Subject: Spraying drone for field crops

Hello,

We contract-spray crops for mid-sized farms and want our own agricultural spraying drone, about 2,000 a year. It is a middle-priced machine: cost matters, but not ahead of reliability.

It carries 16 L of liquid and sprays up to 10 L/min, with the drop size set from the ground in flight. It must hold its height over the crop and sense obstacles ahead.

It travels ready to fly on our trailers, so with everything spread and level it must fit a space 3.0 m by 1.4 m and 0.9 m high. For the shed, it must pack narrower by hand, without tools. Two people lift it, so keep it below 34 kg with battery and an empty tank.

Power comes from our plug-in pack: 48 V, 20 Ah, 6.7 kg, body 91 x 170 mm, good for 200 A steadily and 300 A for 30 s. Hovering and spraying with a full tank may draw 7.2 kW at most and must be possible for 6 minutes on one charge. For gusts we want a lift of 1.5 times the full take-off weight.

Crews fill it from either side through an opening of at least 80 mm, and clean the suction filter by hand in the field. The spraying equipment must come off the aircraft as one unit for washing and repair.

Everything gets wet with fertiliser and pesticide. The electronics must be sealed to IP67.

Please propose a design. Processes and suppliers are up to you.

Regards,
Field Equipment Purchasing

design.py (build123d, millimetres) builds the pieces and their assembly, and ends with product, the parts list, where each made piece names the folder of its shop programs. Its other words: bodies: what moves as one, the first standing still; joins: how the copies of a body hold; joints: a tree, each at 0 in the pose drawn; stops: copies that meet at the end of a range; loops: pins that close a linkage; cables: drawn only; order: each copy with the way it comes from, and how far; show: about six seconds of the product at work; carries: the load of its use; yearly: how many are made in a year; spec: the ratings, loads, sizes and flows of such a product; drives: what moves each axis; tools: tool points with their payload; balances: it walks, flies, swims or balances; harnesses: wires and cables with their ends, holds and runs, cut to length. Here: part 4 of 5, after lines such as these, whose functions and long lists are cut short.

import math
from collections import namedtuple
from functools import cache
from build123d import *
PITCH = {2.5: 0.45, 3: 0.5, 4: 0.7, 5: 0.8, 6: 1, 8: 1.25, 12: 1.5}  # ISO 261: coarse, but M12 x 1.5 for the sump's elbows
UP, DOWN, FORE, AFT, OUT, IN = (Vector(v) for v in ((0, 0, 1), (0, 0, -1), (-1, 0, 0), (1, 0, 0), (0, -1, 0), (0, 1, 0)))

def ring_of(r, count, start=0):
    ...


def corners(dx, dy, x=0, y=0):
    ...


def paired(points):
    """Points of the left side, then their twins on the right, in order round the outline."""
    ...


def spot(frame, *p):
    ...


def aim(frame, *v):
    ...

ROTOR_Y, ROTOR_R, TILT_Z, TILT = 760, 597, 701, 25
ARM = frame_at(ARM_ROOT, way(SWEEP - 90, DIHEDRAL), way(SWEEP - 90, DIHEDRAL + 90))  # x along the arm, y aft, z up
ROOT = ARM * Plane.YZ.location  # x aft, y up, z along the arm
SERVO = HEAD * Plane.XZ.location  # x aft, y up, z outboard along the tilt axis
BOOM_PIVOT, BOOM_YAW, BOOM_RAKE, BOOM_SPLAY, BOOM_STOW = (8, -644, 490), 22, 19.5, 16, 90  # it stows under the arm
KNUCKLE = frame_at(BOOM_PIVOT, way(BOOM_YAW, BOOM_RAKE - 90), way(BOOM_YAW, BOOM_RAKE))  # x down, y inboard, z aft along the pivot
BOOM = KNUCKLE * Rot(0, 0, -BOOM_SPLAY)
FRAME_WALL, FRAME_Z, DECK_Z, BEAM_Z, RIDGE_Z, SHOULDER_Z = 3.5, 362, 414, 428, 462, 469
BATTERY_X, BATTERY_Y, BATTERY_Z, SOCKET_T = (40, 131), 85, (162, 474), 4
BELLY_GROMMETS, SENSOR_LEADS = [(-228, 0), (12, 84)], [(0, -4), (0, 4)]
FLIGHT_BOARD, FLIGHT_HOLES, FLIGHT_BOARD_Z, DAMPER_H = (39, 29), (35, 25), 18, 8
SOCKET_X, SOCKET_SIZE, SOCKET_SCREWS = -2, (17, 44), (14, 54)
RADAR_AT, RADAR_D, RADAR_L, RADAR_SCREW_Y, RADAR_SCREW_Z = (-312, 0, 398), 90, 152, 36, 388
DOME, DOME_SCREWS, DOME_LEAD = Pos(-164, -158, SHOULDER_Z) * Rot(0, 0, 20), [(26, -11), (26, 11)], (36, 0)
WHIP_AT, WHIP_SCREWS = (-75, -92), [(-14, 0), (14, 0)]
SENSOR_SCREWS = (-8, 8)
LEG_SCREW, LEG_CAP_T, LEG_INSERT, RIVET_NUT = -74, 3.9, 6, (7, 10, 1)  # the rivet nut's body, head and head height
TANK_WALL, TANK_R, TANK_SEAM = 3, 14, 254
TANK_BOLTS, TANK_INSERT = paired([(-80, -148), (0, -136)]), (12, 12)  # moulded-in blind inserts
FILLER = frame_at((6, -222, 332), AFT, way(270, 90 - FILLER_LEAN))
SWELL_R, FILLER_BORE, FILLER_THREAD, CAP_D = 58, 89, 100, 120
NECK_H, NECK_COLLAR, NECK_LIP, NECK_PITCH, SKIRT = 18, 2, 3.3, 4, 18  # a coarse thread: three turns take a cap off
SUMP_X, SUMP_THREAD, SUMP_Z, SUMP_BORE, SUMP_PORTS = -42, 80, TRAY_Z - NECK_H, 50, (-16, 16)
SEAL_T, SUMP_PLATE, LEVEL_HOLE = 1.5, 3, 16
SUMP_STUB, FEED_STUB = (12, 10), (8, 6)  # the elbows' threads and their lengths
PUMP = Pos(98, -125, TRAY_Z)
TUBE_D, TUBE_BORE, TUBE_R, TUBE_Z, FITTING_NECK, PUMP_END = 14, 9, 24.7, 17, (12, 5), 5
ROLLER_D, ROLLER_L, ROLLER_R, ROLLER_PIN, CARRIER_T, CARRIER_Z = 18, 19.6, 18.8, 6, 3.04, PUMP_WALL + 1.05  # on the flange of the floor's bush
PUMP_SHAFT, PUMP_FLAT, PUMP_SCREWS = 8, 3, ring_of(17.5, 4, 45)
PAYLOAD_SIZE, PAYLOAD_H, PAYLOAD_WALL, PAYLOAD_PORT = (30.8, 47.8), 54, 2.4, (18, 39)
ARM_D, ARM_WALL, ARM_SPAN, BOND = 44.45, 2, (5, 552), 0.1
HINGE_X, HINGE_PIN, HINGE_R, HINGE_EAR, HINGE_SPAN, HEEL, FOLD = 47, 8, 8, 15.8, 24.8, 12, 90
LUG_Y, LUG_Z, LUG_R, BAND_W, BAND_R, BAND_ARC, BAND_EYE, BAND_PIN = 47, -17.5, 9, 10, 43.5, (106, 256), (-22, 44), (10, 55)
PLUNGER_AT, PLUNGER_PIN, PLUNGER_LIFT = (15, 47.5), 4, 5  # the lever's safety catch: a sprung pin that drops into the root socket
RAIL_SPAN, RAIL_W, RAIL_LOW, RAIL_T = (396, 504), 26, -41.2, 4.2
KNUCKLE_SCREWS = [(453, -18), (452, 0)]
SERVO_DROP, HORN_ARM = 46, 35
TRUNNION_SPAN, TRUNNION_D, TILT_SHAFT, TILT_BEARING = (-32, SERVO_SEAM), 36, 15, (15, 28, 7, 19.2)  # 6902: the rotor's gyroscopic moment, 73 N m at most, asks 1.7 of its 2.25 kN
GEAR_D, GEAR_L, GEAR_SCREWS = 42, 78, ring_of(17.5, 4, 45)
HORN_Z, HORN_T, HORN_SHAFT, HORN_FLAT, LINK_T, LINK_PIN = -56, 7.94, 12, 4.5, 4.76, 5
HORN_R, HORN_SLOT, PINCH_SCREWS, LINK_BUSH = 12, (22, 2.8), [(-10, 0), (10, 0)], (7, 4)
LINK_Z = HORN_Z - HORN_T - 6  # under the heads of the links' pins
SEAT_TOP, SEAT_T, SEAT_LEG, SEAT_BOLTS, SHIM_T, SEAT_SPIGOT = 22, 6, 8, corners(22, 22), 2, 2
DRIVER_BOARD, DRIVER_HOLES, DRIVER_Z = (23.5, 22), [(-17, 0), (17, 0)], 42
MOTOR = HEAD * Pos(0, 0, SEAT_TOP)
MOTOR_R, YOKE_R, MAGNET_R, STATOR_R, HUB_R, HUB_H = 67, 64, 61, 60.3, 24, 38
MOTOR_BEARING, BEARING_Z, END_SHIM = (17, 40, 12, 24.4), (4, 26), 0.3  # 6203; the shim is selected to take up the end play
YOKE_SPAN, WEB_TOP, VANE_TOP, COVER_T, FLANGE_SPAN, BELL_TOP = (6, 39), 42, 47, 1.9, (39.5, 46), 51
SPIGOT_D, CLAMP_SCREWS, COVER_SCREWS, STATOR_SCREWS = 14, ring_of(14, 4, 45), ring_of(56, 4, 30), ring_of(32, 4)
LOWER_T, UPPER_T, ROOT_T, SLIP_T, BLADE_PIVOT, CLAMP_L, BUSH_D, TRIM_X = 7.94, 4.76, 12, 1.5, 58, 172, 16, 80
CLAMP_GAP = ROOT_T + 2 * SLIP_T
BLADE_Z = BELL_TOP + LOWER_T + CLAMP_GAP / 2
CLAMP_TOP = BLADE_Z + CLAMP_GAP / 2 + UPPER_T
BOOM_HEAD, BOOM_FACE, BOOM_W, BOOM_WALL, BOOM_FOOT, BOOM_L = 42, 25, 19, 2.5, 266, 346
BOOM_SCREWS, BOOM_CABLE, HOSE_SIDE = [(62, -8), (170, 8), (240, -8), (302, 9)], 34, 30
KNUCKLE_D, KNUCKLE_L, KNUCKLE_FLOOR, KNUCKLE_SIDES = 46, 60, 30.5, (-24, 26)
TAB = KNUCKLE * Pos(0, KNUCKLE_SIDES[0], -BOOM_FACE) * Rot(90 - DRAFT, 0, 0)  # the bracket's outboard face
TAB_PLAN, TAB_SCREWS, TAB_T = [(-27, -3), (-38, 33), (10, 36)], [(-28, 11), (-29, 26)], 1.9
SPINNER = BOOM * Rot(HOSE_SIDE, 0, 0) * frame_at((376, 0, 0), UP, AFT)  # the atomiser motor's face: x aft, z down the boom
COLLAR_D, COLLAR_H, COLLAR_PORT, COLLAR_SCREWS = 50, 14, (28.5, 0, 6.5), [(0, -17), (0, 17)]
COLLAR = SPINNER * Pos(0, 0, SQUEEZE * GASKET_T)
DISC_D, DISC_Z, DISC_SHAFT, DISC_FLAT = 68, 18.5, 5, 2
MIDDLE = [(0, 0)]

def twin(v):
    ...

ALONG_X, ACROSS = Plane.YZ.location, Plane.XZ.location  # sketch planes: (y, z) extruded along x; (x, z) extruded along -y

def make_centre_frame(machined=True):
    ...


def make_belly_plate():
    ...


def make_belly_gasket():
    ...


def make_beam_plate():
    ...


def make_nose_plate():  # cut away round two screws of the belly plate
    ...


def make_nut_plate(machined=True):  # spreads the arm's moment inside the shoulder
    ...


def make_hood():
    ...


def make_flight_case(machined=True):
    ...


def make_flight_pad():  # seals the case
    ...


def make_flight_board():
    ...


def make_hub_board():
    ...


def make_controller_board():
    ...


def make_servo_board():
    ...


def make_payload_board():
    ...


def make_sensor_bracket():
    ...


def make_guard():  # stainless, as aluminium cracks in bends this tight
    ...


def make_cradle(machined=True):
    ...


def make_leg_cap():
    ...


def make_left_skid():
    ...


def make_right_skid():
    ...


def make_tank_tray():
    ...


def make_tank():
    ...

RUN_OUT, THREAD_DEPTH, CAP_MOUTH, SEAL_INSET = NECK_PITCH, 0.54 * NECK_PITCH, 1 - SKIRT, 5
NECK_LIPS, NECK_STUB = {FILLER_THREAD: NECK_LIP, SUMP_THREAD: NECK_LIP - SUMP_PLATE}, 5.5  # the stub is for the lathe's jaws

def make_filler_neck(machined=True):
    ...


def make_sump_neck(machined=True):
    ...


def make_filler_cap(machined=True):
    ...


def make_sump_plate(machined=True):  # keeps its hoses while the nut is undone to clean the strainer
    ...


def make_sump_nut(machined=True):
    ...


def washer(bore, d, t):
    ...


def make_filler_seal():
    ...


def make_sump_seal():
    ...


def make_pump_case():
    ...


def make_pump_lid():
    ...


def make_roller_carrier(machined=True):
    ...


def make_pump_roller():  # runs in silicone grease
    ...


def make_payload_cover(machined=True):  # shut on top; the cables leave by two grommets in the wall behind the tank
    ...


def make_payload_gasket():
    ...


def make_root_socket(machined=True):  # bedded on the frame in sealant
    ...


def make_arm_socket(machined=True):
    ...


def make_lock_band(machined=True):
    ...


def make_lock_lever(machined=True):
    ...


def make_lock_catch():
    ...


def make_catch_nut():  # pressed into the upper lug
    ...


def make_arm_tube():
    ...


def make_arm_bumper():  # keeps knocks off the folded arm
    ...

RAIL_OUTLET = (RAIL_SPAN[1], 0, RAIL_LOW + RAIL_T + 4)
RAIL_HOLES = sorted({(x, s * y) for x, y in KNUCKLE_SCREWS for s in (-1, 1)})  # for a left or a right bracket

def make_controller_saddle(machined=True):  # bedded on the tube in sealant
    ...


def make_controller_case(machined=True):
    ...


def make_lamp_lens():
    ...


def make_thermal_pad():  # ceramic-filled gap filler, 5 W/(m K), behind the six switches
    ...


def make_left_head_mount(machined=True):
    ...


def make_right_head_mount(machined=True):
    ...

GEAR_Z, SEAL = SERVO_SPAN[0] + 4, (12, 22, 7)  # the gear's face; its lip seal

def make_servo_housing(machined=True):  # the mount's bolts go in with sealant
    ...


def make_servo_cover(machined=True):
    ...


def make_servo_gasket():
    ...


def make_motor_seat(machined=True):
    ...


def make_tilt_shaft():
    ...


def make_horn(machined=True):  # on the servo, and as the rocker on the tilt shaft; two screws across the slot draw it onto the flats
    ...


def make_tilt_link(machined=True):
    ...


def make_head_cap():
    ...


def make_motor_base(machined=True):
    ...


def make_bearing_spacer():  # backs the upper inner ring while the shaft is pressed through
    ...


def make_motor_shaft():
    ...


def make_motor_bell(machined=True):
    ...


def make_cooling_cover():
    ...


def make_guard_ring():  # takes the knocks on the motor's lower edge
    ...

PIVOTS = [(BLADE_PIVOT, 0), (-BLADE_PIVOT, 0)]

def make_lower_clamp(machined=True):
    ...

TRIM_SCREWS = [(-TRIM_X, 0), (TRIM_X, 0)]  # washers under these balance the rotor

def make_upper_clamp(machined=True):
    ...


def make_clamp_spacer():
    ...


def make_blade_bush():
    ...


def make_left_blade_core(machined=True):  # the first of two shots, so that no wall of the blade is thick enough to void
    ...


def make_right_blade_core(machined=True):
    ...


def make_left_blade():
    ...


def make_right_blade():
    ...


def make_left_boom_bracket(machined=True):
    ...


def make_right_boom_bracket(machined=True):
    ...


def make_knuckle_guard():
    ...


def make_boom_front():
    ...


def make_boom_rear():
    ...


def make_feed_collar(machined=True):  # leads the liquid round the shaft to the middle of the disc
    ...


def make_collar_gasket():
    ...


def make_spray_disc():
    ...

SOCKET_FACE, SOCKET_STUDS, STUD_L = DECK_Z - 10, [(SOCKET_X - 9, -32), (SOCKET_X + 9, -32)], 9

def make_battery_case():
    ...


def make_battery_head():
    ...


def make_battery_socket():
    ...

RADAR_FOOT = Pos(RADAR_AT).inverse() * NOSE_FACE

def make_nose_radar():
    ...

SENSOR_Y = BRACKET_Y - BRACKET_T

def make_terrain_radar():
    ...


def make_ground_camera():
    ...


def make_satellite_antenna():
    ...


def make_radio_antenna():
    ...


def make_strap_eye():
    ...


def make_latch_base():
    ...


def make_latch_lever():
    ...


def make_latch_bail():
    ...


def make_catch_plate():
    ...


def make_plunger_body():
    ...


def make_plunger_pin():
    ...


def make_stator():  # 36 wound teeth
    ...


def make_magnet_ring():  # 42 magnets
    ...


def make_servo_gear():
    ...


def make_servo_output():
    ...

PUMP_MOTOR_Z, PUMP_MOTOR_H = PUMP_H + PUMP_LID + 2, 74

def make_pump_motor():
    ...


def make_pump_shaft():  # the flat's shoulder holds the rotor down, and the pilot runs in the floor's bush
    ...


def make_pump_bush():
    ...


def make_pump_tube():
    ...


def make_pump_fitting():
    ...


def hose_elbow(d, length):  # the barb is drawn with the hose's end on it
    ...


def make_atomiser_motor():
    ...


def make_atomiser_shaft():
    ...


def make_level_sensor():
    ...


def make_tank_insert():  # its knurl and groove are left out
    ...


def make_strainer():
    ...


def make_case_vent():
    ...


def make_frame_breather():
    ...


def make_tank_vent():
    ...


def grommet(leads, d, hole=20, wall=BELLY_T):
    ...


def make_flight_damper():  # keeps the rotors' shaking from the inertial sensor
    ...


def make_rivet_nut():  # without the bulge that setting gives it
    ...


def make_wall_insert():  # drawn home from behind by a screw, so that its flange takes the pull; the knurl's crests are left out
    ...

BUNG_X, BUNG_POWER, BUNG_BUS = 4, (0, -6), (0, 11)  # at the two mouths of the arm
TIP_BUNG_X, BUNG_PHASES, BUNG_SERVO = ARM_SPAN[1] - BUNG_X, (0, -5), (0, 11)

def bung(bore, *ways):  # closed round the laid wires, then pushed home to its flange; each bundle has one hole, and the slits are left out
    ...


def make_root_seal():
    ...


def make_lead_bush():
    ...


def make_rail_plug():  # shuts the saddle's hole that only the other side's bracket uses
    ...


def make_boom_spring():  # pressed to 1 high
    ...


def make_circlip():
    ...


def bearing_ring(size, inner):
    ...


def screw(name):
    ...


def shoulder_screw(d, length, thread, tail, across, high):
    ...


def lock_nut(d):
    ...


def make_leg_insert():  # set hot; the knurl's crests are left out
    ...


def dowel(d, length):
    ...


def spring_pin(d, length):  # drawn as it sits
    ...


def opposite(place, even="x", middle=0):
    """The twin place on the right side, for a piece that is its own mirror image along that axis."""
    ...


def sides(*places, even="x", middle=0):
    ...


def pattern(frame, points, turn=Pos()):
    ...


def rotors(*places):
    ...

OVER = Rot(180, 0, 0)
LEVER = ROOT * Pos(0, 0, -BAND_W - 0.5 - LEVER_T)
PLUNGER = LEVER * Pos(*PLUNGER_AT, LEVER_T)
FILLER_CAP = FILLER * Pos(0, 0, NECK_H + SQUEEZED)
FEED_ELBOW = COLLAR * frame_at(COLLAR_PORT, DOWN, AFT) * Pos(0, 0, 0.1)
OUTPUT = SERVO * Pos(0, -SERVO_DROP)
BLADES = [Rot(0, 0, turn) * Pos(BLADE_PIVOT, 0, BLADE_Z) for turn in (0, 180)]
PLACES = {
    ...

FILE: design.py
    "Cover screw": rotors(*pattern(Pos(0, 0, VANE_TOP + COVER_T), COVER_SCREWS)),
    "Lower clamp": rotors(Pos(0, 0, BELL_TOP)),
    "Clamp spacer": rotors(Pos(0, 0, BELL_TOP + LOWER_T)),
    "Blade bush": rotors(*pattern(Pos(0, 0, BELL_TOP + LOWER_T), PIVOTS)),
    "Blade washer": rotors(*(Pos(x, y, BLADE_Z + z) for z in (-CLAMP_GAP / 2, ROOT_T / 2) for x, y in PIVOTS)),
    "Left blade": rotors(*BLADES)[:2],
    "Left blade core": rotors(*BLADES)[:2],
    "Right blade": rotors(*BLADES)[2:],
    "Right blade core": rotors(*BLADES)[2:],
    "Upper clamp": rotors(Pos(0, 0, BLADE_Z + CLAMP_GAP / 2)),
    "Clamp screw": rotors(*pattern(Pos(0, 0, CLAMP_TOP), CLAMP_SCREWS)),
    "Blade bolt washer": rotors(*pattern(Pos(0, 0, CLAMP_TOP), PIVOTS)),
    "Blade bolt": rotors(*pattern(Pos(0, 0, CLAMP_TOP + 1.6), PIVOTS)),
    "Trim washer": rotors(*pattern(Pos(0, 0, CLAMP_TOP), TRIM_SCREWS)),
    "Trim screw": rotors(*pattern(Pos(0, 0, CLAMP_TOP + 0.5), TRIM_SCREWS)),
    # Spray booms
    "Left boom bracket": [KNUCKLE],
    "Right boom bracket": [opposite(KNUCKLE, "y")],
    "Rail plug": sides(*pattern(ARM * Pos(0, 0, RAIL_LOW + RAIL_T), [p for p in RAIL_HOLES if p not in KNUCKLE_SCREWS])),
    "Knuckle screw": sides(*pattern(ARM * Pos(0, 0, RAIL_LOW + RAIL_T), KNUCKLE_SCREWS)),
    "Knuckle guard": sides(TAB, even="z", middle=TAB_T / 2),
    "Knuckle guard screw": sides(*pattern(TAB * Pos(0, 0, TAB_T), TAB_SCREWS)),
    "Boom bolt": sides(KNUCKLE * Pos(0, 0, -KNUCKLE_FLOOR) * OVER),
    "Boom washer": sides(KNUCKLE * Pos(0, 0, 5 - BOOM_FACE)),
    "Boom spring": sides(KNUCKLE * Pos(0, 0, 6.6 - BOOM_FACE)),
    "Boom nut": sides(KNUCKLE * Pos(0, 0, 7.6 - BOOM_FACE)),
    "Boom front": sides(BOOM, even="y"),
    "Boom rear": sides(BOOM, even="y"),
    "Boom screw": [place for boom in sides(BOOM, even="y") for place in pattern(boom * Pos(0, 0, 3), BOOM_SCREWS)],
    "Rail bush": sides(ARM * Pos(RAIL_OUTLET) * ALONG_X),
    "Boom bush": sides(BOOM * Pos(BOOM_CABLE, 0, BOOM_FACE - 1)),
    "Atomiser motor": sides(SPINNER, even="y"),
    "Atomiser shaft": sides(SPINNER),
    "Collar gasket": sides(SPINNER, even="y"),
    "Feed collar": sides(COLLAR, even="y"),
    "Collar screw": sides(*pattern(COLLAR * Pos(0, 0, 8), COLLAR_SCREWS)),
    "Feed elbow": sides(FEED_ELBOW, even="y"),
    "Spray disc": sides(SPINNER * Pos(0, 0, DISC_Z)),
    "Disc screw": sides(SPINNER * Pos(0, 0, DISC_Z + 2)),
}


def copies(name, piece):
    return [place * piece for place in PLACES[name]]


if __name__ == "__main__":
    assembly = Compound(children=[
        *copies("Centre frame", make_centre_frame()),  # Centre frame
        *copies("Belly gasket", make_belly_gasket()),  # Belly gasket
        *copies("Belly plate", make_belly_plate()),  # Belly plate
        *copies("Belly screw", screw("TAPPING 3.9x13")),  # Belly screw
        *copies("Sensor grommet", grommet(SENSOR_LEADS, 4.2)),  # Sensor grommet
        *copies("Payload grommet", grommet(MIDDLE, 5.2)),  # Payload grommet
        *copies("Beam plate", make_beam_plate()),  # Beam plate
        *copies("Nose plate", make_nose_plate()),  # Nose plate
        *copies("Plate screw", screw("TAPPING 2.9x6.5")),  # Plate screw
        *copies("Nut plate", make_nut_plate()),  # Nut plate
        *copies("Root socket", make_root_socket()),  # Root socket
        *copies("Root screw", screw("ISO4762 M5x16")),  # Root screw
        *copies("Hinge pin", shoulder_screw(8, 50, 6, 11, 13, 5.5)),  # Hinge pin
        *copies("Hinge nut", lock_nut(6)),  # Hinge nut
        *copies("Band pin", shoulder_screw(*BAND_PIN, 8, 13, 16, 7)),  # Band pin
        *copies("Catch nut", make_catch_nut()),  # Catch nut
        *copies("Lock catch", make_lock_catch()),  # Lock catch
        *copies("Lock screw", screw("ISO7380 M6x20")),  # Lock screw
        *copies("Lock band", make_lock_band()),  # Lock band
        *copies("Lock lever", make_lock_lever()),  # Lock lever
        *copies("Lever screw", screw("ISO7380 M5x35")),  # Lever screw
        *copies("Lever spring", washer(5.3, 10, 0.5)),  # Lever spring
        *copies("Lever nut", lock_nut(5)),  # Lever nut
        *copies("Plunger body", make_plunger_body()),  # Plunger body
        *copies("Plunger pin", make_plunger_pin()),  # Plunger pin
        *copies("Frame breather", make_frame_breather()),  # Frame breather
        *copies("Hood", make_hood()),  # Hood
        *copies("Hood screw", screw("TAPPING 3.9x13")),  # Hood screw
        *copies("Flight pad", make_flight_pad()),  # Flight pad
        *copies("Flight case", make_flight_case()),  # Flight case
        *copies("Flight damper", make_flight_damper()),  # Flight damper
        *copies("Flight board", make_flight_board()),  # Flight board
        *copies("Flight board screw", screw("ISO7380 M3x5")),  # Flight board screw
        *copies("Flight case screw", screw("ISO7380 M4x12")),  # Flight case screw
        *copies("Hub board", make_hub_board()),  # Hub board
        *copies("Hub screw", screw("TAPPING 2.9x9.5")),  # Hub screw
        *copies("Battery socket", make_battery_socket()),  # Battery socket
        *copies("Stud nut", lock_nut(5)),  # Stud nut
        *copies("Socket screw", screw("ISO4762 M4x10")),  # Socket screw
        *copies("Battery case", make_battery_case()),  # Battery case
        *copies("Battery head", make_battery_head()),  # Battery head
        *copies("Nose radar", make_nose_radar()),  # Nose radar
        *copies("Radar screw", screw("ISO4762 M4x12")),  # Radar screw
        *copies("Satellite antenna", make_satellite_antenna()),  # Satellite antenna
        *copies("Radio antenna", make_radio_antenna()),  # Radio antenna
        *copies("Antenna screw", screw("ISO7380 M4x10")),  # Antenna screw
        *copies("Strap eye", make_strap_eye()),  # Strap eye
        *copies("Eye screw", screw("ISO7380 M4x8")),  # Eye screw
        *copies("Frame insert", make_wall_insert()),  # Frame insert
        *copies("Sensor bracket", make_sensor_bracket()),  # Sensor bracket
        *copies("Bracket bolt", screw("ISO7380 M4x10")),  # Bracket bolt
        *copies("Bracket nut", lock_nut(4)),  # Bracket nut
        *copies("Terrain radar", make_terrain_radar()),  # Terrain radar
        *copies("Ground camera", make_ground_camera()),  # Ground camera
        *copies("Sensor screw", screw("ISO7380 M4x8")),  # Sensor screw
        *copies("Guard", make_guard()),  # Guard
        *copies("Guard bolt", screw("ISO7380 M4x20")),  # Guard bolt
        *copies("Guard nut", lock_nut(4)),  # Guard nut
        *copies("Latch base", make_latch_base()),  # Latch base
        *copies("Latch lever", make_latch_lever()),  # Latch lever
        *copies("Latch bail", make_latch_bail()),  # Latch bail
        *copies("Latch screw", screw("ISO7380 M4x8")),  # Latch screw
        *copies("Cradle", make_cradle()),  # Cradle
        *copies("Catch plate", make_catch_plate()),  # Catch plate
        *copies("Catch screw", screw("ISO7380 M4x8")),  # Catch screw
        *copies("Cradle insert", make_wall_insert()),  # Cradle insert
        *copies("Left skid", make_left_skid()),  # Left skid
        *copies("Right skid", make_right_skid()),  # Right skid
        *copies("Leg cap", make_leg_cap()),  # Leg cap
        *copies("Leg bolt", screw("ISO7380 M4x12")),  # Leg bolt
        *copies("Leg insert", make_leg_insert()),  # Leg insert
        *copies("Rivet nut", make_rivet_nut()),  # Rivet nut
        *copies("Leg screw", screw("ISO7380 M5x20")),  # Leg screw
        *copies("Tank tray", make_tank_tray()),  # Tank tray
        *copies("Tray bolt", screw("ISO7380 M5x35")),  # Tray bolt
        *copies("Tray nut", lock_nut(5)),  # Tray nut
        *copies("Tank", make_tank()),  # Tank
        *copies("Tank insert", make_tank_insert()),  # Tank insert
        *copies("Tank washer", washer(6.4, 18, 1.6)),  # Tank washer
        *copies("Tank bolt", screw("ISO7380 M6x12")),  # Tank bolt
        *copies("Sump neck", make_sump_neck()),  # Sump neck
        *copies("Filler neck", make_filler_neck()),  # Filler neck
        *copies("Filler seal", make_filler_seal()),  # Filler seal
        *copies("Filler cap", make_filler_cap()),  # Filler cap
        *copies("Tank vent", make_tank_vent()),  # Tank vent
        *copies("Strainer", make_strainer()),  # Strainer
        *copies("Sump seal", make_sump_seal()),  # Sump seal
        *copies("Sump plate", make_sump_plate()),  # Sump plate
        *copies("Sump nut", make_sump_nut()),  # Sump nut
        *copies("Sump elbow", hose_elbow(*SUMP_STUB)),  # Sump elbow
        *copies("Level grommet", grommet(MIDDLE, 11.6, LEVEL_HOLE, TANK_WALL)),  # Level grommet
        *copies("Level sensor", make_level_sensor()),  # Level sensor
        *copies("Pump case", make_pump_case()),  # Pump case
        *copies("Pump bush", make_pump_bush()),  # Pump bush
        *copies("Pump lid", make_pump_lid()),  # Pump lid
        *copies("Pump tube", make_pump_tube()),  # Pump tube
        *copies("Pump fitting", make_pump_fitting()),  # Pump fitting
        *copies("Pump motor", make_pump_motor()),  # Pump motor
        *copies("Pump shaft", make_pump_shaft()),  # Pump shaft
        *copies("Pump motor screw", screw("ISO7380 M4x10")),  # Pump motor screw
        *copies("Roller carrier", make_roller_carrier()),  # Roller carrier
        *copies("Roller pin", dowel(6, 26)),  # Roller pin
        *copies("Pump roller", make_pump_roller()),  # Pump roller
        *copies("Pump bolt", screw("ISO4762 M4x45")),  # Pump bolt
        *copies("Pump nut", lock_nut(4)),  # Pump nut
        *copies("Payload cover", make_payload_cover()),  # Payload cover
        *copies("Payload gasket", make_payload_gasket()),  # Payload gasket
        *copies("Cover grommet", grommet(SENSOR_LEADS, 4.8, wall=PAYLOAD_WALL)),  # Cover grommet
        *copies("Payload board", make_payload_board()),  # Payload board
        *copies("Payload board screw", screw("TAPPING 2.9x9.5")),  # Payload board screw
        *copies("Payload bolt", screw("ISO7380 M4x12")),  # Payload bolt
        *copies("Payload nut", lock_nut(4)),  # Payload nut
        *copies("Arm socket", make_arm_socket()),  # Arm socket
        *copies("Root seal", make_root_seal()),  # Root seal
        *copies("Arm tube", make_arm_tube()),  # Arm tube
        *copies("Tube screw", screw("ISO7380 M5x8")),  # Tube screw
        *copies("Arm bung", bung(ARM_D - 2 * ARM_WALL, (BUNG_POWER, 12.8), (BUNG_BUS, 3))),  # Arm bung
        *copies("Tip bung", bung(ARM_D - 2 * ARM_WALL, (BUNG_PHASES, 15), (BUNG_SERVO, 3.4))),  # Tip bung
        *copies("Arm bumper", make_arm_bumper()),  # Arm bumper
        *copies("Controller saddle", make_controller_saddle()),  # Controller saddle
        *copies("Controller case", make_controller_case()),  # Controller case
        *copies("Thermal pad", make_thermal_pad()),  # Thermal pad
        *copies("Controller board", make_controller_board()),  # Controller board
        *copies("Controller board screw", screw("ISO7380 M3x5")),  # Controller board screw
        *copies("Case screw", screw("ISO7380 M4x8")),  # Case screw
        *copies("Case vent", make_case_vent()),  # Case vent
        *copies("Lamp lens", make_lamp_lens()),  # Lamp lens
        *copies("Left head mount", make_left_head_mount()),  # Left head mount
        *copies("Right head mount", make_right_head_mount()),  # Right head mount
        *copies("Servo housing", make_servo_housing()),  # Servo housing
        *copies("Mount bolt", screw("ISO4762 M6x80")),  # Mount bolt
        *copies("Mount washer", washer(6.4, 18, 1.6)),  # Mount washer
        *copies("Mount nut", lock_nut(6)),  # Mount nut
        *copies("Servo gear", make_servo_gear()),  # Servo gear
        *copies("Servo output", make_servo_output()),  # Servo output
        *copies("Gear screw", screw("ISO7380 M4x12")),  # Gear screw
        *copies("Servo seal", washer(*SEAL)),  # Servo seal
        *copies("Servo board", make_servo_board()),  # Servo board
        *copies("Servo board screw", screw("ISO7380 M3x6")),  # Servo board screw
        *copies("Servo gasket", make_servo_gasket()),  # Servo gasket
        *copies("Servo cover", make_servo_cover()),  # Servo cover
        *copies("Servo cover screw", screw("ISO4762 M3x25")),  # Servo cover screw
        *copies("Servo bush", make_lead_bush()),  # Servo bush
        *copies("Head cap", make_head_cap()),  # Head cap
        *copies("Cap screw", screw("ISO4762 M3x14")),  # Cap screw
        *copies("Tilt bearing outer", bearing_ring(TILT_BEARING, False)),  # Tilt bearing outer
        *copies("Tilt bearing inner", bearing_ring(TILT_BEARING, True)),  # Tilt bearing inner
        *copies("Tilt shim", washer(15.1, 21, SHIM_T)),  # Tilt shim
        *copies("Tilt shaft", make_tilt_shaft()),  # Tilt shaft
        *copies("Motor seat", make_motor_seat()),  # Motor seat
        *copies("Seat pin", spring_pin(4, 24)),  # Seat pin
        *copies("Horn", make_horn()),  # Horn
        *copies("Rocker", make_horn()),  # Rocker
        *copies("Horn pinch screw", screw("ISO4762 M4x25")),  # Horn pinch screw
        *copies("Rocker pinch screw", screw("ISO4762 M4x25")),  # Rocker pinch screw
        *copies("Horn washer", washer(5.3, 15, 1)),  # Horn washer
        *copies("Horn screw", screw("ISO7380 M5x10")),  # Horn screw
        *copies("Rocker washer", washer(5.3, 15, 1)),  # Rocker washer
        *copies("Rocker screw", screw("ISO7380 M5x10")),  # Rocker screw
        *copies("Tilt link", make_tilt_link()),  # Tilt link
        *copies("Link bush", washer(LINK_PIN + 0.01, LINK_BUSH[0] + 0.03, LINK_BUSH[1])),  # Link bush
        *copies("Horn thrust washer", washer(5.3, 10, 1)),  # Horn thrust washer
        *copies("Horn pin", shoulder_screw(LINK_PIN, 6, 4, 8, 9, 4)),  # Horn pin
        *copies("Rocker thrust washer", washer(5.3, 10, 1)),  # Rocker thrust washer
        *copies("Rocker pin", shoulder_screw(LINK_PIN, 6, 4, 8, 9, 4)),  # Rocker pin
        *copies("Motor base", make_motor_base()),  # Motor base
        *copies("Seat bolt", screw("ISO4762 M5x14")),  # Seat bolt
        *copies("Motor grommet", grommet(MIDDLE, 15, 18, 3)),  # Motor grommet
        *copies("Guard ring", make_guard_ring()),  # Guard ring
        *copies("Guard ring screw", screw("ISO7380 M3x5")),  # Guard ring screw
        *copies("Stator", make_stator()),  # Stator
        *copies("Stator screw", screw("ISO4762 M4x12")),  # Stator screw
        *copies("Magnet ring", make_magnet_ring()),  # Magnet ring
        *copies("Motor bearing outer", bearing_ring(MOTOR_BEARING, False)),  # Motor bearing outer
        *copies("Motor bearing inner", bearing_ring(MOTOR_BEARING, True)),  # Motor bearing inner
        *copies("Bearing spacer", make_bearing_spacer()),  # Bearing spacer
        *copies("Motor shaft", make_motor_shaft()),  # Motor shaft
        *copies("Motor shim", washer(17.1, 24, END_SHIM)),  # Motor shim
        *copies("Circlip", make_circlip()),  # Circlip
        *copies("Motor bell", make_motor_bell()),  # Motor bell
        *copies("Cooling cover", make_cooling_cover()),  # Cooling cover
        *copies("Cover screw", screw("ISO7380 M3x8")),  # Cover screw
        *copies("Lower clamp", make_lower_clamp()),  # Lower clamp
        *copies("Clamp spacer", make_clamp_spacer()),  # Clamp spacer
        *copies("Blade bush", make_blade_bush()),  # Blade bush
        *copies("Blade washer", washer(BUSH_D + 0.2, 37, SLIP_T)),  # Blade washer
        *copies("Left blade", make_left_blade()),  # Left blade
        *copies("Left blade core", make_left_blade_core()),  # Left blade core
        *copies("Right blade", make_right_blade()),  # Right blade
        *copies("Right blade core", make_right_blade_core()),  # Right blade core
        *copies("Upper clamp", make_upper_clamp()),  # Upper clamp
        *copies("Clamp screw", screw("ISO7380 M5x40")),  # Clamp screw
        *copies("Blade bolt washer", washer(6.4, 12, 1.6)),  # Blade bolt washer
        *copies("Blade bolt", screw("ISO7380 M6x30")),  # Blade bolt
        *copies("Trim washer", washer(3.2, 7, 0.5)),  # Trim washer
        *copies("Trim screw", screw("ISO4762 M3x5")),  # Trim screw
        *copies("Left boom bracket", make_left_boom_bracket()),  # Left boom bracket
        *copies("Right boom bracket", make_right_boom_bracket()),  # Right boom bracket
        *copies("Rail plug", make_rail_plug()),  # Rail plug
        *copies("Knuckle screw", screw("ISO7380 M5x12")),  # Knuckle screw
        *copies("Knuckle guard", make_knuckle_guard()),  # Knuckle guard
        *copies("Knuckle guard screw", screw("ISO7380 M3x6")),  # Knuckle guard screw
        *copies("Boom bolt", screw("ISO4762 M8x25")),  # Boom bolt
        *copies("Boom washer", washer(8.4, 16, 1.6)),  # Boom washer
        *copies("Boom spring", make_boom_spring()),  # Boom spring
        *copies("Boom nut", lock_nut(8)),  # Boom nut
        *copies("Boom front", make_boom_front()),  # Boom front
        *copies("Boom rear", make_boom_rear()),  # Boom rear
        *copies("Boom screw", screw("TAPPING 2.9x13")),  # Boom screw
        *copies("Rail bush", make_lead_bush()),  # Rail bush
        *copies("Boom bush", make_lead_bush()),  # Boom bush
        *copies("Atomiser motor", make_atomiser_motor()),  # Atomiser motor
        *copies("Atomiser shaft", make_atomiser_shaft()),  # Atomiser shaft
        *copies("Collar gasket", make_collar_gasket()),  # Collar gasket
        *copies("Feed collar", make_feed_collar()),  # Feed collar
        *copies("Collar screw", screw("ISO4762 M3x14")),  # Collar screw
        *copies("Feed elbow", hose_elbow(*FEED_STUB)),  # Feed elbow
        *copies("Spray disc", make_spray_disc()),  # Spray disc
        *copies("Disc screw", screw("ISO4762 M2.5x8")),  # Disc screw
    ])


# Product
def made(folder, material, finish, **more):
    return {"folder": folder, "material": material, "finish": finish, **more}


def bought(name, material=None, finish=None, grams=None, **more):
    return {"bought": name, **({"material": material, "finish": finish, "grams": grams} if material else {}), **more}


def fastener(name):  # machine screws that have no lock nut carry a locking patch, which the joins leave out
    return {"bought": name, "material": STAINLESS, "finish": STEEL}


def thread(d, start, end, male=False, pitch=None):
    return {"male": male, "d": d, "pitch": pitch or PITCH[d], "from": list(start), "to": list(end)}


def neck_thread(d):
    return [thread(d, (0, 0, NECK_COLLAR), (0, 0, NECK_H - NECK_LIPS[d]), True, NECK_PITCH)]


def cap_thread(d):
    return [thread(d, (0, 0, CAP_MOUTH), (0, 0, -RUN_OUT), False, NECK_PITCH)]


def tapped(points, d, z0, z1):
    return [thread(d, (x, y, z0), (x, y, z1)) for x, y in points]


NYLON, CASTING, SHEET, PLATE, STRONG, TUBE, STAINLESS = "PA6-GF30", "aluminium A380", "aluminium 5052-H32", "aluminium 6061-T6", "aluminium 7075-T6", "aluminium 6063-T6", "stainless steel 304"
BLACK, GREY, CAP_GREY, BLADE_GREY, RED, MILKY, GREEN = "#1f2124 plastic", "#3a3d41 plastic", "#5a5c60 plastic", "#43464e plastic", "#d3262c plastic", "#e9e7d6 plastic", "green plastic"
PAINTED, GREY_PAINT, RED_PAINT, ANODISED, RED_METAL, STEEL = "#1d1f22 paint", "#383b40 paint", "#c8242e paint", "#222428 anodised", "#cf2a30 anodised", "stainless steel"
BATTERY = "lithium battery pack 13S 48 V 20 Ah 200 A, 300 A for 30 s, with electronic switch, protection and thermistor"
MAIN_DRIVE = "frameless outer-rotor brushless motor 120 x 21, 48 V 4 kW, 80 rpm/V, 15 N m"
SERVO_DRIVE = "brushless planetary gear motor 42 mm, 48 V, 200:1, 25 rpm, 12 N m, absolute encoder"
PUMP_DRIVE = "brushless gear motor with reversing driver, 48 V 100 W, 10:1, 750 rpm, 1 N m, IP67"
DISC_DRIVE = "sealed brushless motor with driver, 48 V 380 W, 16000 rpm, 0.19 N m, IP67"
LEAD_BUSH, WALL_INSERT = "rubber strain-relief bush, hole 7.5, lead 4", "flanged knurled brass insert M4 x 5.5, 6.3 across, for hole 5.6"
LATCH, SAFETY_PIN = "toggle latch 75 x 25 with catch plate, wire bail, 750 N", "indexing plunger M6 with its own spring, pin 4, stroke 5, 4 to 12 N"
ELBOW = "stainless barbed hose elbow M{}, with sealing patch, for hose 10 x 7"
STUD_THREADS = [thread(5, (x, y, SOCKET_FACE), (x, y, SOCKET_FACE - STUD_L), True) for x, y in paired(SOCKET_STUDS)]
SENSOR_THREADS = [thread(4, (x, s * SENSOR_Y, 0), (x, s * (SENSOR_Y - 9), 0)) for x in SENSOR_SCREWS for s in (-1, 1)]
PIECES = {
    "Centre frame": made("centre_frame", NYLON, BLACK),
    "Belly gasket": made("belly_gasket", "foam", "black rubber"),
    "Belly plate": made("belly_plate", SHEET, ANODISED),
    "Belly screw": fastener("TAPPING 3.9x13"),
    "Sensor grommet": bought("slit sealing grommet, hole 20, wall 2, two cables 4.4", "rubber EPDM", "black rubber", 3),
    "Payload grommet": bought("slit sealing grommet, hole 20, wall 2, cable 5.4", "rubber EPDM", "black rubber", 3),
    "Beam plate": made("beam_plate", SHEET, ANODISED),
    "Nose plate": made("nose_plate", SHEET, "#3a3d41 anodised"),
    "Plate screw": fastener("TAPPING 2.9x6.5"),
    "Nut plate": made("nut_plate", PLATE, "aluminium"),
    "Root socket": made("root_socket", CASTING, PAINTED),
    "Root screw": fastener("ISO4762 M5x16"),
    "Hinge pin": bought("shoulder screw ISO 7379 8 x 50, M6", STAINLESS, STEEL, 27, threads=[thread(6, (0, 0, -50), (0, 0, -61), True)]),
    "Hinge nut": fastener("ISO7040 M6"),
    "Band pin": bought("shoulder screw ISO 7379 10 x 55, M8, class 12.9, zinc flake", "steel", "zinc steel", 48, threads=[thread(8, (0, 0, -BAND_PIN[1]), (0, 0, -BAND_PIN[1] - 13), True)]),
    "Catch nut": made("catch_nut", "stainless steel 303", STEEL),
    "Lock catch": made("lock_catch", "stainless steel 303", STEEL),
    "Lock screw": fastener("ISO7380 M6x20"),
    "Lock band": made("lock_band", CASTING, PAINTED),
    "Lock lever": made("lock_lever", PLATE, RED_METAL),
    "Lever screw": fastener("ISO7380 M5x35"),
    "Lever spring": bought("DIN137 M5"),
    "Lever nut": fastener("ISO7040 M5"),
    "Plunger body": bought(SAFETY_PIN, STAINLESS, STEEL, 4, threads=[thread(6, (0, 0, 0), (0, 0, -6), True)]),
    "Plunger pin": bought(SAFETY_PIN, STAINLESS, "blackened steel", 7),
    "Frame breather": bought("self-adhesive ePTFE membrane vent 29 x 20, IP67, 10 L/min at 70 mbar", "PTFE", BLACK, 0.2),
    "Hood": made("hood", "ASA", RED),
    "Hood screw": fastener("TAPPING 3.9x13"),
    "Flight pad": made("flight_pad", "silicone", "black rubber"),
    "Flight case": made("flight_case", CASTING, "aluminium"),
    "Flight damper": bought("silicone gel vibration mount 8 x 8, stud and socket M3", "silicone", "grey rubber", 1.2, threads=[thread(3, (0, 0, 0), (0, 0, 5), True), *tapped(MIDDLE, 3, -DAMPER_H, 4.5 - DAMPER_H)]),
    "Flight board": made("flight_board", "FR4", GREEN),
    "Flight board screw": fastener("ISO7380 M3x5"),
    "Flight case screw": fastener("ISO7380 M4x12"),
    "Hub board": made("hub_board", "FR4", GREEN),
    "Hub screw": fastener("TAPPING 2.9x9.5"),
    "Battery socket": bought("sealed blade socket for a 13-cell pack, 60 V 200 A, 300 A for 30 s, four M5 studs, a 150 A fuse behind each of the two plus studs, and an auxiliary outlet with a 10 A fuse", "PA6", BLACK, 190, threads=tapped(corners(*SOCKET_SCREWS, SOCKET_X), 4, DECK_Z, DECK_Z + 2 * SOCKET_T) + STUD_THREADS),
    "Stud nut": fastener("ISO7040 M5"),
    "Socket screw": fastener("ISO4762 M4x10"),
    "Battery case": bought(BATTERY, "aluminium", "aluminium", 6000),
    "Battery head": bought(BATTERY, "PC-ABS", GREY, 700),

    "Nose radar": bought("obstacle radar 12 V 8 W, CAN, IP67", "ASA", GREY, 560, threads=[thread(4, spot(RADAR_FOOT, s * RADAR_SCREW_Y), spot(RADAR_FOOT, s * RADAR_SCREW_Y, 0, 10)) for s in (-1, 1)]),
    "Radar screw": fastener("ISO4762 M4x12"),
    "Satellite antenna": bought("RTK satellite antenna, 3.3 V, with lead", "ASA", BLACK, 60, threads=tapped(DOME_SCREWS, 4, 0, 7)),
    "Radio antenna": bought("blade antenna for the radio link, with lead", "ASA", BLACK, 25, threads=tapped(WHIP_SCREWS, 4, 0, 7)),
    "Antenna screw": fastener("ISO7380 M4x10"),
    "Strap eye": bought("footman loop 25 mm", STAINLESS, STEEL, 6),
    "Eye screw": fastener("ISO7380 M4x8"),
    "Frame insert": bought(WALL_INSERT, "brass", "brass", 1, threads=tapped(MIDDLE, 4, 3, -2.5)),
    "Sensor bracket": made("sensor_bracket", SHEET, ANODISED),
    "Bracket bolt": fastener("ISO7380 M4x10"),
    "Bracket nut": fastener("ISO10511 M4"),
    "Terrain radar": bought("terrain radar 12 V 3 W, CAN, IP67", "ASA", BLACK, 130, threads=SENSOR_THREADS),
    "Ground camera": bought("downward camera 12 V 3 W, CAN, IP67", "aluminium", ANODISED, 120, threads=SENSOR_THREADS),
    "Sensor screw": fastener("ISO7380 M4x8"),
    "Guard": made("guard", STAINLESS, RED_PAINT),
    "Guard bolt": fastener("ISO7380 M4x20"),
    "Guard nut": fastener("ISO10511 M4"),
    "Latch base": bought(LATCH, STAINLESS, STEEL, 8),
    "Latch lever": bought(LATCH, STAINLESS, "blackened steel", 12),
    "Latch bail": bought(LATCH, STAINLESS, STEEL, 5),
    "Latch screw": fastener("ISO7380 M4x8"),
    "Cradle": made("cradle", NYLON, GREY),
    "Catch plate": bought(LATCH, STAINLESS, STEEL, 5),
    "Catch screw": fastener("ISO7380 M4x8"),
    "Cradle insert": bought(WALL_INSERT, "brass", "brass", 1, threads=tapped(MIDDLE, 4, 3, -2.5)),
    "Left skid": made("left_skid", TUBE, GREY_PAINT),
    "Right skid": made("right_skid", TUBE, GREY_PAINT),
    "Leg cap": made("leg_cap", NYLON, GREY),
    "Leg bolt": fastener("ISO7380 M4x12"),
    "Leg insert": bought("knurled brass heat-set insert M4 x 6, 6.3 across, for hole 5.6", "brass", "brass", 0.8, threads=tapped(MIDDLE, 4, 0, -LEG_INSERT)),
    "Rivet nut": bought("flat-head rivet nut M5 x 13", STAINLESS, STEEL, 2, threads=tapped(MIDDLE, 5, -6.5, -12)),
    "Leg screw": fastener("ISO7380 M5x20"),
    "Tank tray": made("tank_tray", SHEET, ANODISED),
    "Tray bolt": fastener("ISO7380 M5x35"),
    "Tray nut": fastener("ISO7040 M5"),
    "Tank": made("tank", "HDPE", MILKY),
    "Tank insert": bought("knurled blind brass insert for rotation moulding M6, 12 x 12", "brass", "brass", 8, threads=tapped(MIDDLE, 6, 0, TANK_INSERT[1] - 2)),
    "Tank washer": bought("large washer ISO7093 M6, 18 x 1.6", STAINLESS, STEEL, 3),
    "Tank bolt": fastener("ISO7380 M6x12"),
    "Sump neck": made("sump_neck", "HDPE", MILKY, threads=neck_thread(SUMP_THREAD)),
    "Filler neck": made("filler_neck", "HDPE", MILKY, threads=neck_thread(FILLER_THREAD)),
    "Filler seal": made("filler_seal", "rubber EPDM", "black rubber"),
    "Filler cap": made("filler_cap", "PP", CAP_GREY, threads=cap_thread(FILLER_THREAD)),
    "Tank vent": bought("push-in breather valve 8 mm", "silicone", "grey rubber", 1),
    "Strainer": bought("suction strainer 50 mm, 50 mesh", "PP", "white plastic", 12),
    "Sump seal": made("sump_seal", "rubber EPDM", "black rubber"),
    "Sump plate": made("sump_plate", "PP", "#6b6048 plastic"),
    "Sump nut": made("sump_nut", "PP", "#6b6048 plastic", threads=cap_thread(SUMP_THREAD)),
    "Sump elbow": bought(ELBOW.format("12 x 1.5"), "stainless steel 316", STEEL, 24, threads=[thread(SUMP_STUB[0], (0, 0, 0), (0, 0, -SUMP_STUB[1]), True)]),
    "Level grommet": bought("sealing grommet 16 x 12, wall 3", "rubber EPDM", "black rubber", 1),
    "Level sensor": bought("hydrostatic level sensor 3.3 V, push-in 12 mm, with lead", "PP", BLACK, 20),
    "Pump case": made("pump_case", NYLON, GREY),
    "Pump bush": bought("flanged polymer plain bearing 6 x 8 x 4, flange 12 x 1", "PA6", BLACK, 0.2),
    "Pump lid": made("pump_lid", NYLON, GREY),
    "Pump tube": bought("peristaltic pump tube 9 x 14", "silicone", "#e3d9b4 rubber", 18, tube=TUBE_D),
    "Pump fitting": bought("drop-in pump tube connector, barb for bore 9, nut for hose 10 x 7", "PP", BLACK, 7),
    "Pump motor": bought(PUMP_DRIVE, "aluminium", GREY_PAINT, 390, threads=tapped(PUMP_SCREWS, 4, 0, 8)),
    "Pump shaft": bought(PUMP_DRIVE, STAINLESS, STEEL, 17),
    "Pump motor screw": fastener("ISO7380 M4x10"),
    "Roller carrier": made("roller_carrier", PLATE, "aluminium"),
    "Roller pin": bought("ISO2338 6x26"),
    "Pump roller": made("pump_roller", "acetal (POM)", "white plastic"),
    "Pump bolt": fastener("ISO4762 M4x45"),
    "Pump nut": fastener("ISO10511 M4"),
    "Payload cover": made("payload_cover", NYLON, BLACK),
    "Payload gasket": made("payload_gasket", "foam", "black rubber"),
    "Cover grommet": bought("slit sealing grommet, hole 20, wall 2.4, two cables 5 to 5.4", "rubber EPDM", "black rubber", 3),
    "Payload board": made("payload_board", "FR4", GREEN),
    "Payload board screw": fastener("TAPPING 2.9x9.5"),
    "Payload bolt": fastener("ISO7380 M4x12"),
    "Payload nut": fastener("ISO10511 M4"),
    "Arm socket": made("arm_socket", CASTING, PAINTED),
    "Root seal": bought("ORING 58x2"),
    "Arm tube": made("arm_tube", PLATE, ANODISED),
    "Tube screw": fastener("ISO7380 M5x8"),
    "Arm bung": bought("slit flanged rubber cable bung 41 x 12, holes 12.8 and 3", "rubber EPDM", "black rubber", 16),
    "Tip bung": bought("slit flanged rubber cable bung 41 x 12, holes 15 and 3.4", "rubber EPDM", "black rubber", 16),
    "Arm bumper": made("arm_bumper", "rubber EPDM", "dark grey rubber"),
    "Controller saddle": made("controller_saddle", NYLON, BLACK),
    "Controller case": made("controller_case", CASTING, PAINTED),
    "Thermal pad": made("thermal_pad", "silicone", "grey rubber"),
    "Controller board": made("controller_board", "FR4", GREEN),
    "Controller board screw": fastener("ISO7380 M3x5"),
    "Case screw": fastener("ISO7380 M4x8"),
    "Case vent": bought("screw-in membrane vent M5, IP67", STAINLESS, STEEL, 2, threads=[thread(5, (0, 0, 0), (0, 0, -5), True)]),
    "Lamp lens": made("lamp_lens", "PC", "white plastic"),
    "Left head mount": made("left_head_mount", CASTING, PAINTED),
    "Right head mount": made("right_head_mount", CASTING, PAINTED),
    "Servo housing": made("servo_housing", CASTING, PAINTED),
    "Mount bolt": fastener("ISO4762 M6x80"),
    "Mount washer": bought("large washer ISO7093 M6, 18 x 1.6", STAINLESS, STEEL, 3),
    "Mount nut": fastener("ISO7040 M6"),
    "Servo gear": bought(SERVO_DRIVE, "steel", STEEL, 520, threads=tapped(GEAR_SCREWS, 4, 0, 9) + tapped(DRIVER_HOLES, 3, DRIVER_Z - GEAR_Z, DRIVER_Z - GEAR_Z - 7)),
    "Servo output": bought(SERVO_DRIVE, STAINLESS, STEEL, 32, threads=tapped(MIDDLE, 5, HORN_Z - HORN_T + 0.3, HORN_Z - HORN_T + 12.3)),
    "Gear screw": fastener("ISO7380 M4x12"),
    "Servo seal": bought("shaft seal 12 x 22 x 7", "rubber NBR", "black rubber", 4),
    "Servo board": made("servo_board", "FR4", GREEN),
    "Servo board screw": fastener("ISO7380 M3x6"),
    "Servo gasket": made("servo_gasket", "rubber EPDM", "black rubber"),
    "Servo cover": made("servo_cover", NYLON, BLACK),
    "Servo cover screw": fastener("ISO4762 M3x25"),
    "Servo bush": bought(LEAD_BUSH, "rubber EPDM", "black rubber", 0.3),
    "Head cap": made("head_cap", "ASA", RED),
    "Cap screw": fastener("ISO4762 M3x14"),
    "Tilt bearing outer": bought("BEARING 6902"),
    "Tilt bearing inner": bought("BEARING 6902"),
    "Tilt shim": bought("support ring DIN 988 15 x 21, selected from 1.8 to 2.2 in steps of 0.05", STAINLESS, STEEL, 1.7),
    "Tilt shaft": made("tilt_shaft", "stainless steel 420", STEEL),
    "Motor seat": made("motor_seat", CASTING, PAINTED),
    "Seat pin": bought("slotted spring pin ISO 8752 4 x 24", "stainless spring steel 301", STEEL, 1.4),
    "Horn": made("horn", STRONG, ANODISED),
    "Rocker": made("horn", STRONG, ANODISED),
    "Horn pinch screw": fastener("ISO4762 M4x25"),
    "Rocker pinch screw": fastener("ISO4762 M4x25"),
    "Horn washer": bought("large washer ISO7093 M5, 15 x 1", STAINLESS, STEEL, 1),
    "Horn screw": fastener("ISO7380 M5x10"),
    "Rocker washer": bought("large washer ISO7093 M5, 15 x 1", STAINLESS, STEEL, 1),
    "Rocker screw": fastener("ISO7380 M5x10"),
    "Tilt link": made("tilt_link", STRONG, ANODISED),
    "Link bush": bought("PTFE-lined bronze bush 5 x 7 x 4", "phosphor bronze", "bronze", 0.6),
    "Horn thrust washer": bought("PTFE thrust washer 5.3 x 10 x 1", "PTFE", BLACK, 0.1),
    "Horn pin": bought("shoulder screw 5 x 6, M4", STAINLESS, STEEL, 3, threads=[thread(4, (0, 0, -6), (0, 0, -14), True)]),
    "Rocker thrust washer": bought("PTFE thrust washer 5.3 x 10 x 1", "PTFE", BLACK, 0.1),
    "Rocker pin": bought("shoulder screw 5 x 6, M4", STAINLESS, STEEL, 3, threads=[thread(4, (0, 0, -6), (0, 0, -14), True)]),
    "Motor base": made("motor_base", CASTING, PAINTED),
    "Seat bolt": fastener("ISO4762 M5x14"),
    "Motor grommet": bought("rubber grommet 19 x 15, wall 3", "rubber EPDM", "black rubber", 1),
    "Guard ring": made("guard_ring", SHEET, ANODISED),
    "Guard ring screw": fastener("ISO7380 M3x5"),
    "Stator": bought(MAIN_DRIVE, "copper", "copper", 980),
    "Stator screw": fastener("ISO4762 M4x12"),
    "Magnet ring": bought(MAIN_DRIVE, "steel", PAINTED, 480),
    "Motor bearing outer": bought("BEARING 6203"),
    "Motor bearing inner": bought("BEARING 6203"),
    "Bearing spacer": made("bearing_spacer", PLATE, "aluminium"),
    "Motor shaft": made("motor_shaft", "alloy steel 42CrMo4", "zinc steel"),
    "Motor shim": bought("shim ring DIN 988 17 x 24, selected from 0.1 to 0.5", STAINLESS, STEEL, 0.5),
    "Circlip": bought("shaft circlip DIN 471 17 x 1", "spring steel", "blackened steel", 1, flexible=True),
    "Motor bell": made("motor_bell", CASTING, PAINTED),
    "Cooling cover": made("cooling_cover", SHEET, ANODISED),
    "Cover screw": fastener("ISO7380 M3x8"),
    "Lower clamp": made("lower_clamp", STRONG, ANODISED),
    "Clamp spacer": made("clamp_spacer", PLATE, ANODISED),
    "Blade bush": made("blade_bush", "stainless steel 303", STEEL),
    "Blade washer": bought("PTFE friction washer 16.2 x 37 x 1.5", "PTFE", BLACK, 3),
    "Left blade": made("left_blade", NYLON, BLADE_GREY),
    "Left blade core": made("left_blade_core", NYLON, BLADE_GREY),
    "Right blade": made("right_blade", NYLON, BLADE_GREY),
    "Right blade core": made("right_blade_core", NYLON, BLADE_GREY),
    "Upper clamp": made("upper_clamp", STRONG, ANODISED),
    "Clamp screw": fastener("ISO7380 M5x40"),
    "Blade bolt washer": bought("ISO7089 M6"),
    "Blade bolt": fastener("ISO7380 M6x30"),
    "Trim washer": bought("ISO7089 M3"),
    "Trim screw": fastener("ISO4762 M3x5"),
    "Left boom bracket": made("left_boom_bracket", CASTING, PAINTED),
    "Right boom bracket": made("right_boom_bracket", CASTING, PAINTED),
    "Rail plug": bought("push-in blanking plug for hole 5.5", "rubber EPDM", "black rubber", 0.2),
    "Knuckle screw": fastener("ISO7380 M5x12"),
    "Knuckle guard": made("knuckle_guard", SHEET, RED_METAL),
    "Knuckle guard screw": fastener("ISO7380 M3x6"),
    "Boom bolt": fastener("ISO4762 M8x25"),
    "Boom washer": bought("ISO7089 M8"),
    "Boom spring": bought("stainless disc spring DIN 2093 A 16 x 8.2 x 0.9, free height 1.25, 1000 N", "spring steel", STEEL, 1),
    "Boom nut": fastener("ISO7040 M8"),
    "Boom front": made("boom_front", NYLON, GREY),
    "Boom rear": made("boom_rear", NYLON, GREY),
    "Boom screw": fastener("TAPPING 2.9x13"),
    "Rail bush": bought(LEAD_BUSH, "rubber EPDM", "black rubber", 0.3),
    "Boom bush": bought(LEAD_BUSH, "rubber EPDM", "black rubber", 0.3),
    "Atomiser motor": bought(DISC_DRIVE, "aluminium", GREY_PAINT, 200, threads=tapped(COLLAR_SCREWS, 3, 0, -8)),
    "Atomiser shaft": bought(DISC_DRIVE, STAINLESS, STEEL, 5, threads=tapped(MIDDLE, 2.5, DISC_Z, DISC_Z - 8)),
    "Collar gasket": made("collar_gasket", "rubber EPDM", "black rubber"),
    "Feed collar": made("feed_collar", NYLON, BLACK),
    "Collar screw": fastener("ISO4762 M3x14"),
    "Feed elbow": bought(ELBOW.format(8), "stainless steel 316", STEEL, 13, threads=[thread(FEED_STUB[0], (0, 0, 0), (0, 0, -FEED_STUB[1]), True)]),
    "Spray disc": made("spray_disc", "acetal (POM)", BLACK),
    "Disc screw": fastener("ISO4762 M2.5x8"),
}
LINKS = {  # the pieces of each moving body of one side
    "band": ["Lock band", "Lever screw", "Lever spring", "Lever nut"],
    "lever": ["Lock lever", "Plunger body"],
    "plunger": ["Plunger pin"],
    "cap": ["Filler seal", "Filler cap", "Tank vent"],
    "pump rotor": ["Pump shaft", "Roller carrier", "Roller pin"],
    "arm": ["Arm socket", "Root seal", "Arm tube", "Tube screw", "Arm bung", "Tip bung", "Arm bumper", "Controller saddle", "Controller case", "Thermal pad", "Controller board", "Controller board screw", "Case screw", "Case vent", "Lamp lens", "Left head mount", "Right head mount", "Servo housing", "Mount bolt", "Mount washer", "Mount nut", "Servo gear", "Gear screw", "Servo seal", "Servo board", "Servo board screw", "Servo gasket", "Servo cover", "Servo cover screw", "Servo bush", "Head cap", "Cap screw", "Tilt bearing outer", "Left boom bracket", "Right boom bracket", "Knuckle screw", "Knuckle guard", "Knuckle guard screw", "Boom bolt", "Boom spring", "Boom nut", "Rail bush", "Rail plug"],
    "horn": ["Servo output", "Horn", "Horn pinch screw", "Horn washer", "Horn screw", "Horn thrust washer", "Horn pin"],
    "head": ["Tilt bearing inner", "Tilt shim", "Tilt shaft", "Motor seat", "Seat pin", "Rocker", "Rocker pinch screw", "Rocker washer", "Rocker screw", "Rocker thrust washer", "Rocker pin", "Motor base", "Seat bolt", "Motor grommet", "Guard ring", "Guard ring screw", "Stator", "Stator screw", "Motor bearing outer"],
    "rotor": ["Magnet ring", "Motor bearing inner", "Bearing spacer", "Motor shaft", "Motor shim", "Circlip", "Motor bell", "Cooling cover", "Cover screw", "Lower clamp", "Clamp spacer", "Blade bush", "Blade washer", "Upper clamp", "Clamp screw", "Blade bolt washer", "Blade bolt", "Trim washer", "Trim screw"],
    "boom": ["Boom washer", "Boom front", "Boom rear", "Boom screw", "Boom bush", "Atomiser motor", "Collar gasket", "Feed collar", "Collar screw", "Feed elbow"],
    "disc": ["Atomiser shaft", "Spray disc", "Disc screw"],
}
SIDES = {0: "left", 1: "right"}
BLADE_FOLD, BAND_OPEN, LEVER_OPEN = (-102, 128), 50, 70


def every(*names):
    return [f"{name}-{k + 1}" for name in names for k in range(len(PLACES[name]))]


def of(side, *names):
    """The copies on that side; a name that starts with a small letter is a left or a right piece."""
    found = []
    for name in names:
        if name[0].islower():
            found += every(f"{SIDES[side].title()} {name}")
        else:
            half = len(PLACES[name]) // 2
            found += every(name)[side * half:(side + 1) * half]
    return found


def sided(side, v):
    return [round(u, 4) for u in (twin(v) if side else Vector(v))]


def place_of(copy):
    name, number = copy.rsplit("-", 1)
    return PLACES[name][int(number) - 1]


def bodies(side):
    links = {link: of(side, *(n for n in names if n.split()[0] not in ("Left", "Right"))) for link, names in LINKS.items()}
    links["arm"] += of(side, "head mount", "boom bracket")
    for link, name in (("link", "Tilt link"), ("blade", "blade"), ("roller", "Pump roller")):
        links.update({f"{link} {k + 1}": [copy] for k, copy in enumerate(of(side, name))})
    for k, bush in enumerate(of(side, "Link bush")):
        links[f"link {k // 2 + 1}"].append(bush)
    for k, core in enumerate(of(side, "blade core"), 1):
        links[f"blade {k}"].append(core)
    return {f"{SIDES[side]} {link}": names for link, names in links.items()}


def joints(side):
    s = SIDES[side]
    pulled = {f"{s} plunger": PLUNGER_LIFT}

    def hinge(name, on, moves, frame, axis=UP, **more):
        """Left and right turn as mirror images."""
        return {"name": f"{s} {name}", "type": "hinge", "on": on if on == "frame" else f"{s} {on}", "moves": f"{s} {moves}",
                "at": sided(side, frame.position), "axis": sided(side, aim(frame, *axis) * (-1 if side else 1)), **more}

    return [
        hinge("band", "frame", "band", ROOT * Pos(0, -LUG_Y), range=[0, BAND_OPEN], after={**pulled, f"{s} lever": LEVER_OPEN}, holds_by=of(side, "Lock lever", "Lock catch")),
        hinge("lever", "band", "lever", LEVER * Pos(BAND_EYE), range=[0, LEVER_OPEN], after=pulled, holds_by=of(side, "Plunger pin", "Root socket")),
        hinge("plunger", "lever", "plunger", PLUNGER, type="slide", range=[0, PLUNGER_LIFT], holds_by=of(side, "Plunger body", "Plunger pin")) | {"axis": sided(side, aim(ROOT, *UP))},
        hinge("fold", "frame", "arm", ROOT * Pos(HINGE_X, 0), IN, range=[0, FOLD], after={**pulled, f"{s} lever": LEVER_OPEN, f"{s} band": BAND_OPEN, f"{s} boom": BOOM_STOW}, holds_by=of(side, "Lock band", "Arm socket")),
        hinge("servo", "arm", "horn", OUTPUT, range=[-TILT, TILT], after={f"{s} fold": 0}),
        hinge("tilt", "arm", "head", SERVO),
        *(hinge(f"link {k + 1}", "horn", f"link {k + 1}", OUTPUT * Pos(x, 0, LINK_Z + 2.5)) for k, x in enumerate((-HORN_ARM, HORN_ARM))),
        hinge("rotor", "head", "rotor", MOTOR * Pos(0, 0, HUB_H / 2)),
        *({**hinge(f"blade {k + 1}", "rotor", f"blade {k + 1}", MOTOR, range=BLADE_FOLD, holds_by=[of(side, "Blade washer")[k], blade]), "at": list(place_of(blade).position)} for k, blade in enumerate(of(side, "blade"))),
        hinge("boom", "arm", "boom", KNUCKLE * Pos(0, 0, -BOOM_FACE), range=[0, BOOM_STOW], holds_by=of(side, "Boom spring", "Boom washer")),
        hinge("disc", "boom", "disc", SPINNER),
        hinge("pump", "frame", "pump rotor", PUMP * Pos(0, 0, PUMP_MOTOR_Z)),
        *(hinge(f"roller {k + 1}", "pump rotor", f"roller {k + 1}", PUMP * Pos(*p, TUBE_Z)) for k, p in enumerate(ring_of(ROLLER_R, 3, 180))),
        hinge("cap", "frame", "cap", FILLER_CAP, type="screw", pitch=NECK_PITCH, range=[0, 1140], comes_out=True) | {"axis": sided(side, aim(FILLER, *UP))},
    ]


def joins(side):
    def join(a, b, how):
        return [[x, y, how] for x in of(side, a) for y in (of(side, b) if b[0].islower() or len(PLACES[b]) > 1 else every(b))]

    return [*join("Arm tube", "Arm socket", "glue"), *join("Arm tube", "head mount", "glue"), *join("Arm bumper", "Arm tube", "press"), *join("Arm bung", "Arm tube", "press"), *join("Lamp lens", "Controller case", "glue"),
            *join("Servo seal", "Servo housing", "press"), *join("Tilt bearing outer", "Servo housing", "press"), *join("Seat pin", "Motor seat", "press"),
            *join("Motor bearing outer", "Motor base", "press"), *join("Motor bell", "Motor shaft", "press"), *join("Magnet ring", "Motor bell", "glue"),
            *join("Circlip", "Motor shaft", "snap"), *join("Filler neck", "Tank", "weld"), *join("Tank insert", "Tank", "overmould"), *join("Tank vent", "Filler cap", "snap"), *join("Roller pin", "Roller carrier", "press"),
            *join("Motor bearing inner", "Motor shaft", "press"), *join("Thermal pad", "Controller case", "glue"), *join("Frame insert", "Centre frame", "press"), *join("Cradle insert", "Cradle", "press"),
            *join("Rail bush", "Controller saddle", "press"), *join("Rail plug", "Controller saddle", "press"), *join("Servo bush", "Servo cover", "press"), *join("Cover grommet", "Payload cover", "press"), *join("Boom bush", "Boom rear", "press"), *join("Rivet nut", "skid", "crimp"), *join("Tip bung", "Arm tube", "press"),
            *join("Root seal", "Arm socket", "press"), *join("Catch nut", "Root socket", "press"), *join("Pump fitting", "Pump tube", "press"), *join("Pump bush", "Pump case", "press"),
            *join("Horn", "Servo output", "clamp"), *join("Rocker", "Tilt shaft", "clamp"), *([bush, of(side, "Tilt link")[k // 2], "press"] for k, bush in enumerate(of(side, "Link bush"))),
            *([*pair, "overmould"] for pair in zip(of(side, "blade"), of(side, "blade core"))), *([insert, of(side, "Leg cap")[k // 2], "press"] for k, insert in enumerate(of(side, "Leg insert")))]


def stops(side):
    s = SIDES[side]
    return [{"joint": f"{s} fold", "at": FOLD, "between": of(side, "Arm socket", "Root socket")},
            *({"joint": f"{s} boom", "at": at, "between": of(side, "Boom front", "boom bracket")} for at in (0, BOOM_STOW))]


def drives(side):
    s = SIDES[side]
    return [{"joint": f"{s} rotor", "by": of(side, "Stator", "Magnet ring"), "rated": 15, "peak": 24, "speed": 16800},
            {"joint": f"{s} servo", "by": of(side, "Servo gear", "Servo output"), "rated": 12, "peak": 24, "speed": 150},
            {"joint": f"{s} pump", "by": of(side, "Pump motor", "Pump shaft"), "rated": 1, "peak": 2, "speed": 4500},  # 7.4 mL a turn, 5.5 L a minute
            {"joint": f"{s} disc", "by": of(side, "Atomiser motor", "Atomiser shaft"), "rated": 0.19, "peak": 0.25, "speed": 96000}]  # the pump's full flow asks 0.18 N m at the rim


# Order of assembly
def put(names, towards=None, travel=60, side=0):
    """Steps that bring copies in from a direction, or each along its own z (against it, for a travel below zero)."""
    steps = {}
    for name in names:
        direction = sided(side, towards) if towards is not None else sided(0, aim(place_of(name), 0, 0, math.copysign(1, travel)))
        steps.setdefault(tuple(direction), []).append(name)
    return [{"put": batch, "from": list(direction), "travel": abs(travel)} for direction, batch in steps.items()]


def fit(*names, side=None, travel=45):
    return [step for name in names for step in put(every(name) if side is None else of(side, name), travel=travel)]


def group(name, first, *steps):
    return {"group": name, "steps": [{"put": first}, *(step for more in steps for step in more)]}


def head_order(side):
    s = SIDES[side]

    def bring(name, towards, travel=60):
        return put([f"@{s} {name[1:]}"] if name[0] == "@" else of(side, name), towards, travel, side)

    def bearing(kind, k, towards):
        return put([of(side, f"{kind} bearing {ring}")[k] for ring in ("outer", "inner")], towards, 30, side)

    return [
        group(f"{s} bell", of(side, "Motor bell"), bring("Motor shaft", DOWN), bring("Magnet ring", DOWN)),
        group(f"{s} motor", of(side, "Motor base"), bearing("Motor", 0, DOWN), bring("Bearing spacer", UP), bearing("Motor", 1, UP), bring("Motor grommet", DOWN, 15), bring("Guard ring", DOWN), fit("Guard ring screw", side=side),
              bring("Stator", UP), fit("Stator screw", side=side), bring("@bell", UP), bring("Motor shim", DOWN, 15), bring("Circlip", DOWN, 15), fit("Cooling cover", "Cover screw", side=side), bring("Motor seat", DOWN), fit("Seat bolt", side=side)),
        *(group(link, [link], put(of(side, "Link bush")[2 * k:2 * k + 2], travel=15)) for k, link in enumerate(of(side, "Tilt link"))),
        group(f"{s} head", of(side, "Servo housing"), bearing("Tilt", 0, IN), bearing("Tilt", 1, OUT), put(of(side, "Servo gear", "Servo output"), OUT, 130, side), fit("Gear screw", side=side), bring("Servo seal", IN),
              fit("Servo board", "Servo board screw", side=side), bring("Tilt shim", UP), bring("@motor", UP), bring("Tilt shaft", IN, 120), bring("Seat pin", FORE),
              bring("Rocker", IN), fit("Rocker pinch screw", side=side, travel=28), bring("Horn", IN),
              fit("Horn pinch screw", "Horn washer", "Horn screw", "Rocker washer", "Rocker screw", "Horn thrust washer", "Rocker thrust washer", side=side), put([f"@{link}" for link in of(side, "Tilt link")], IN, side=side), fit("Horn pin", "Rocker pin", side=side))]
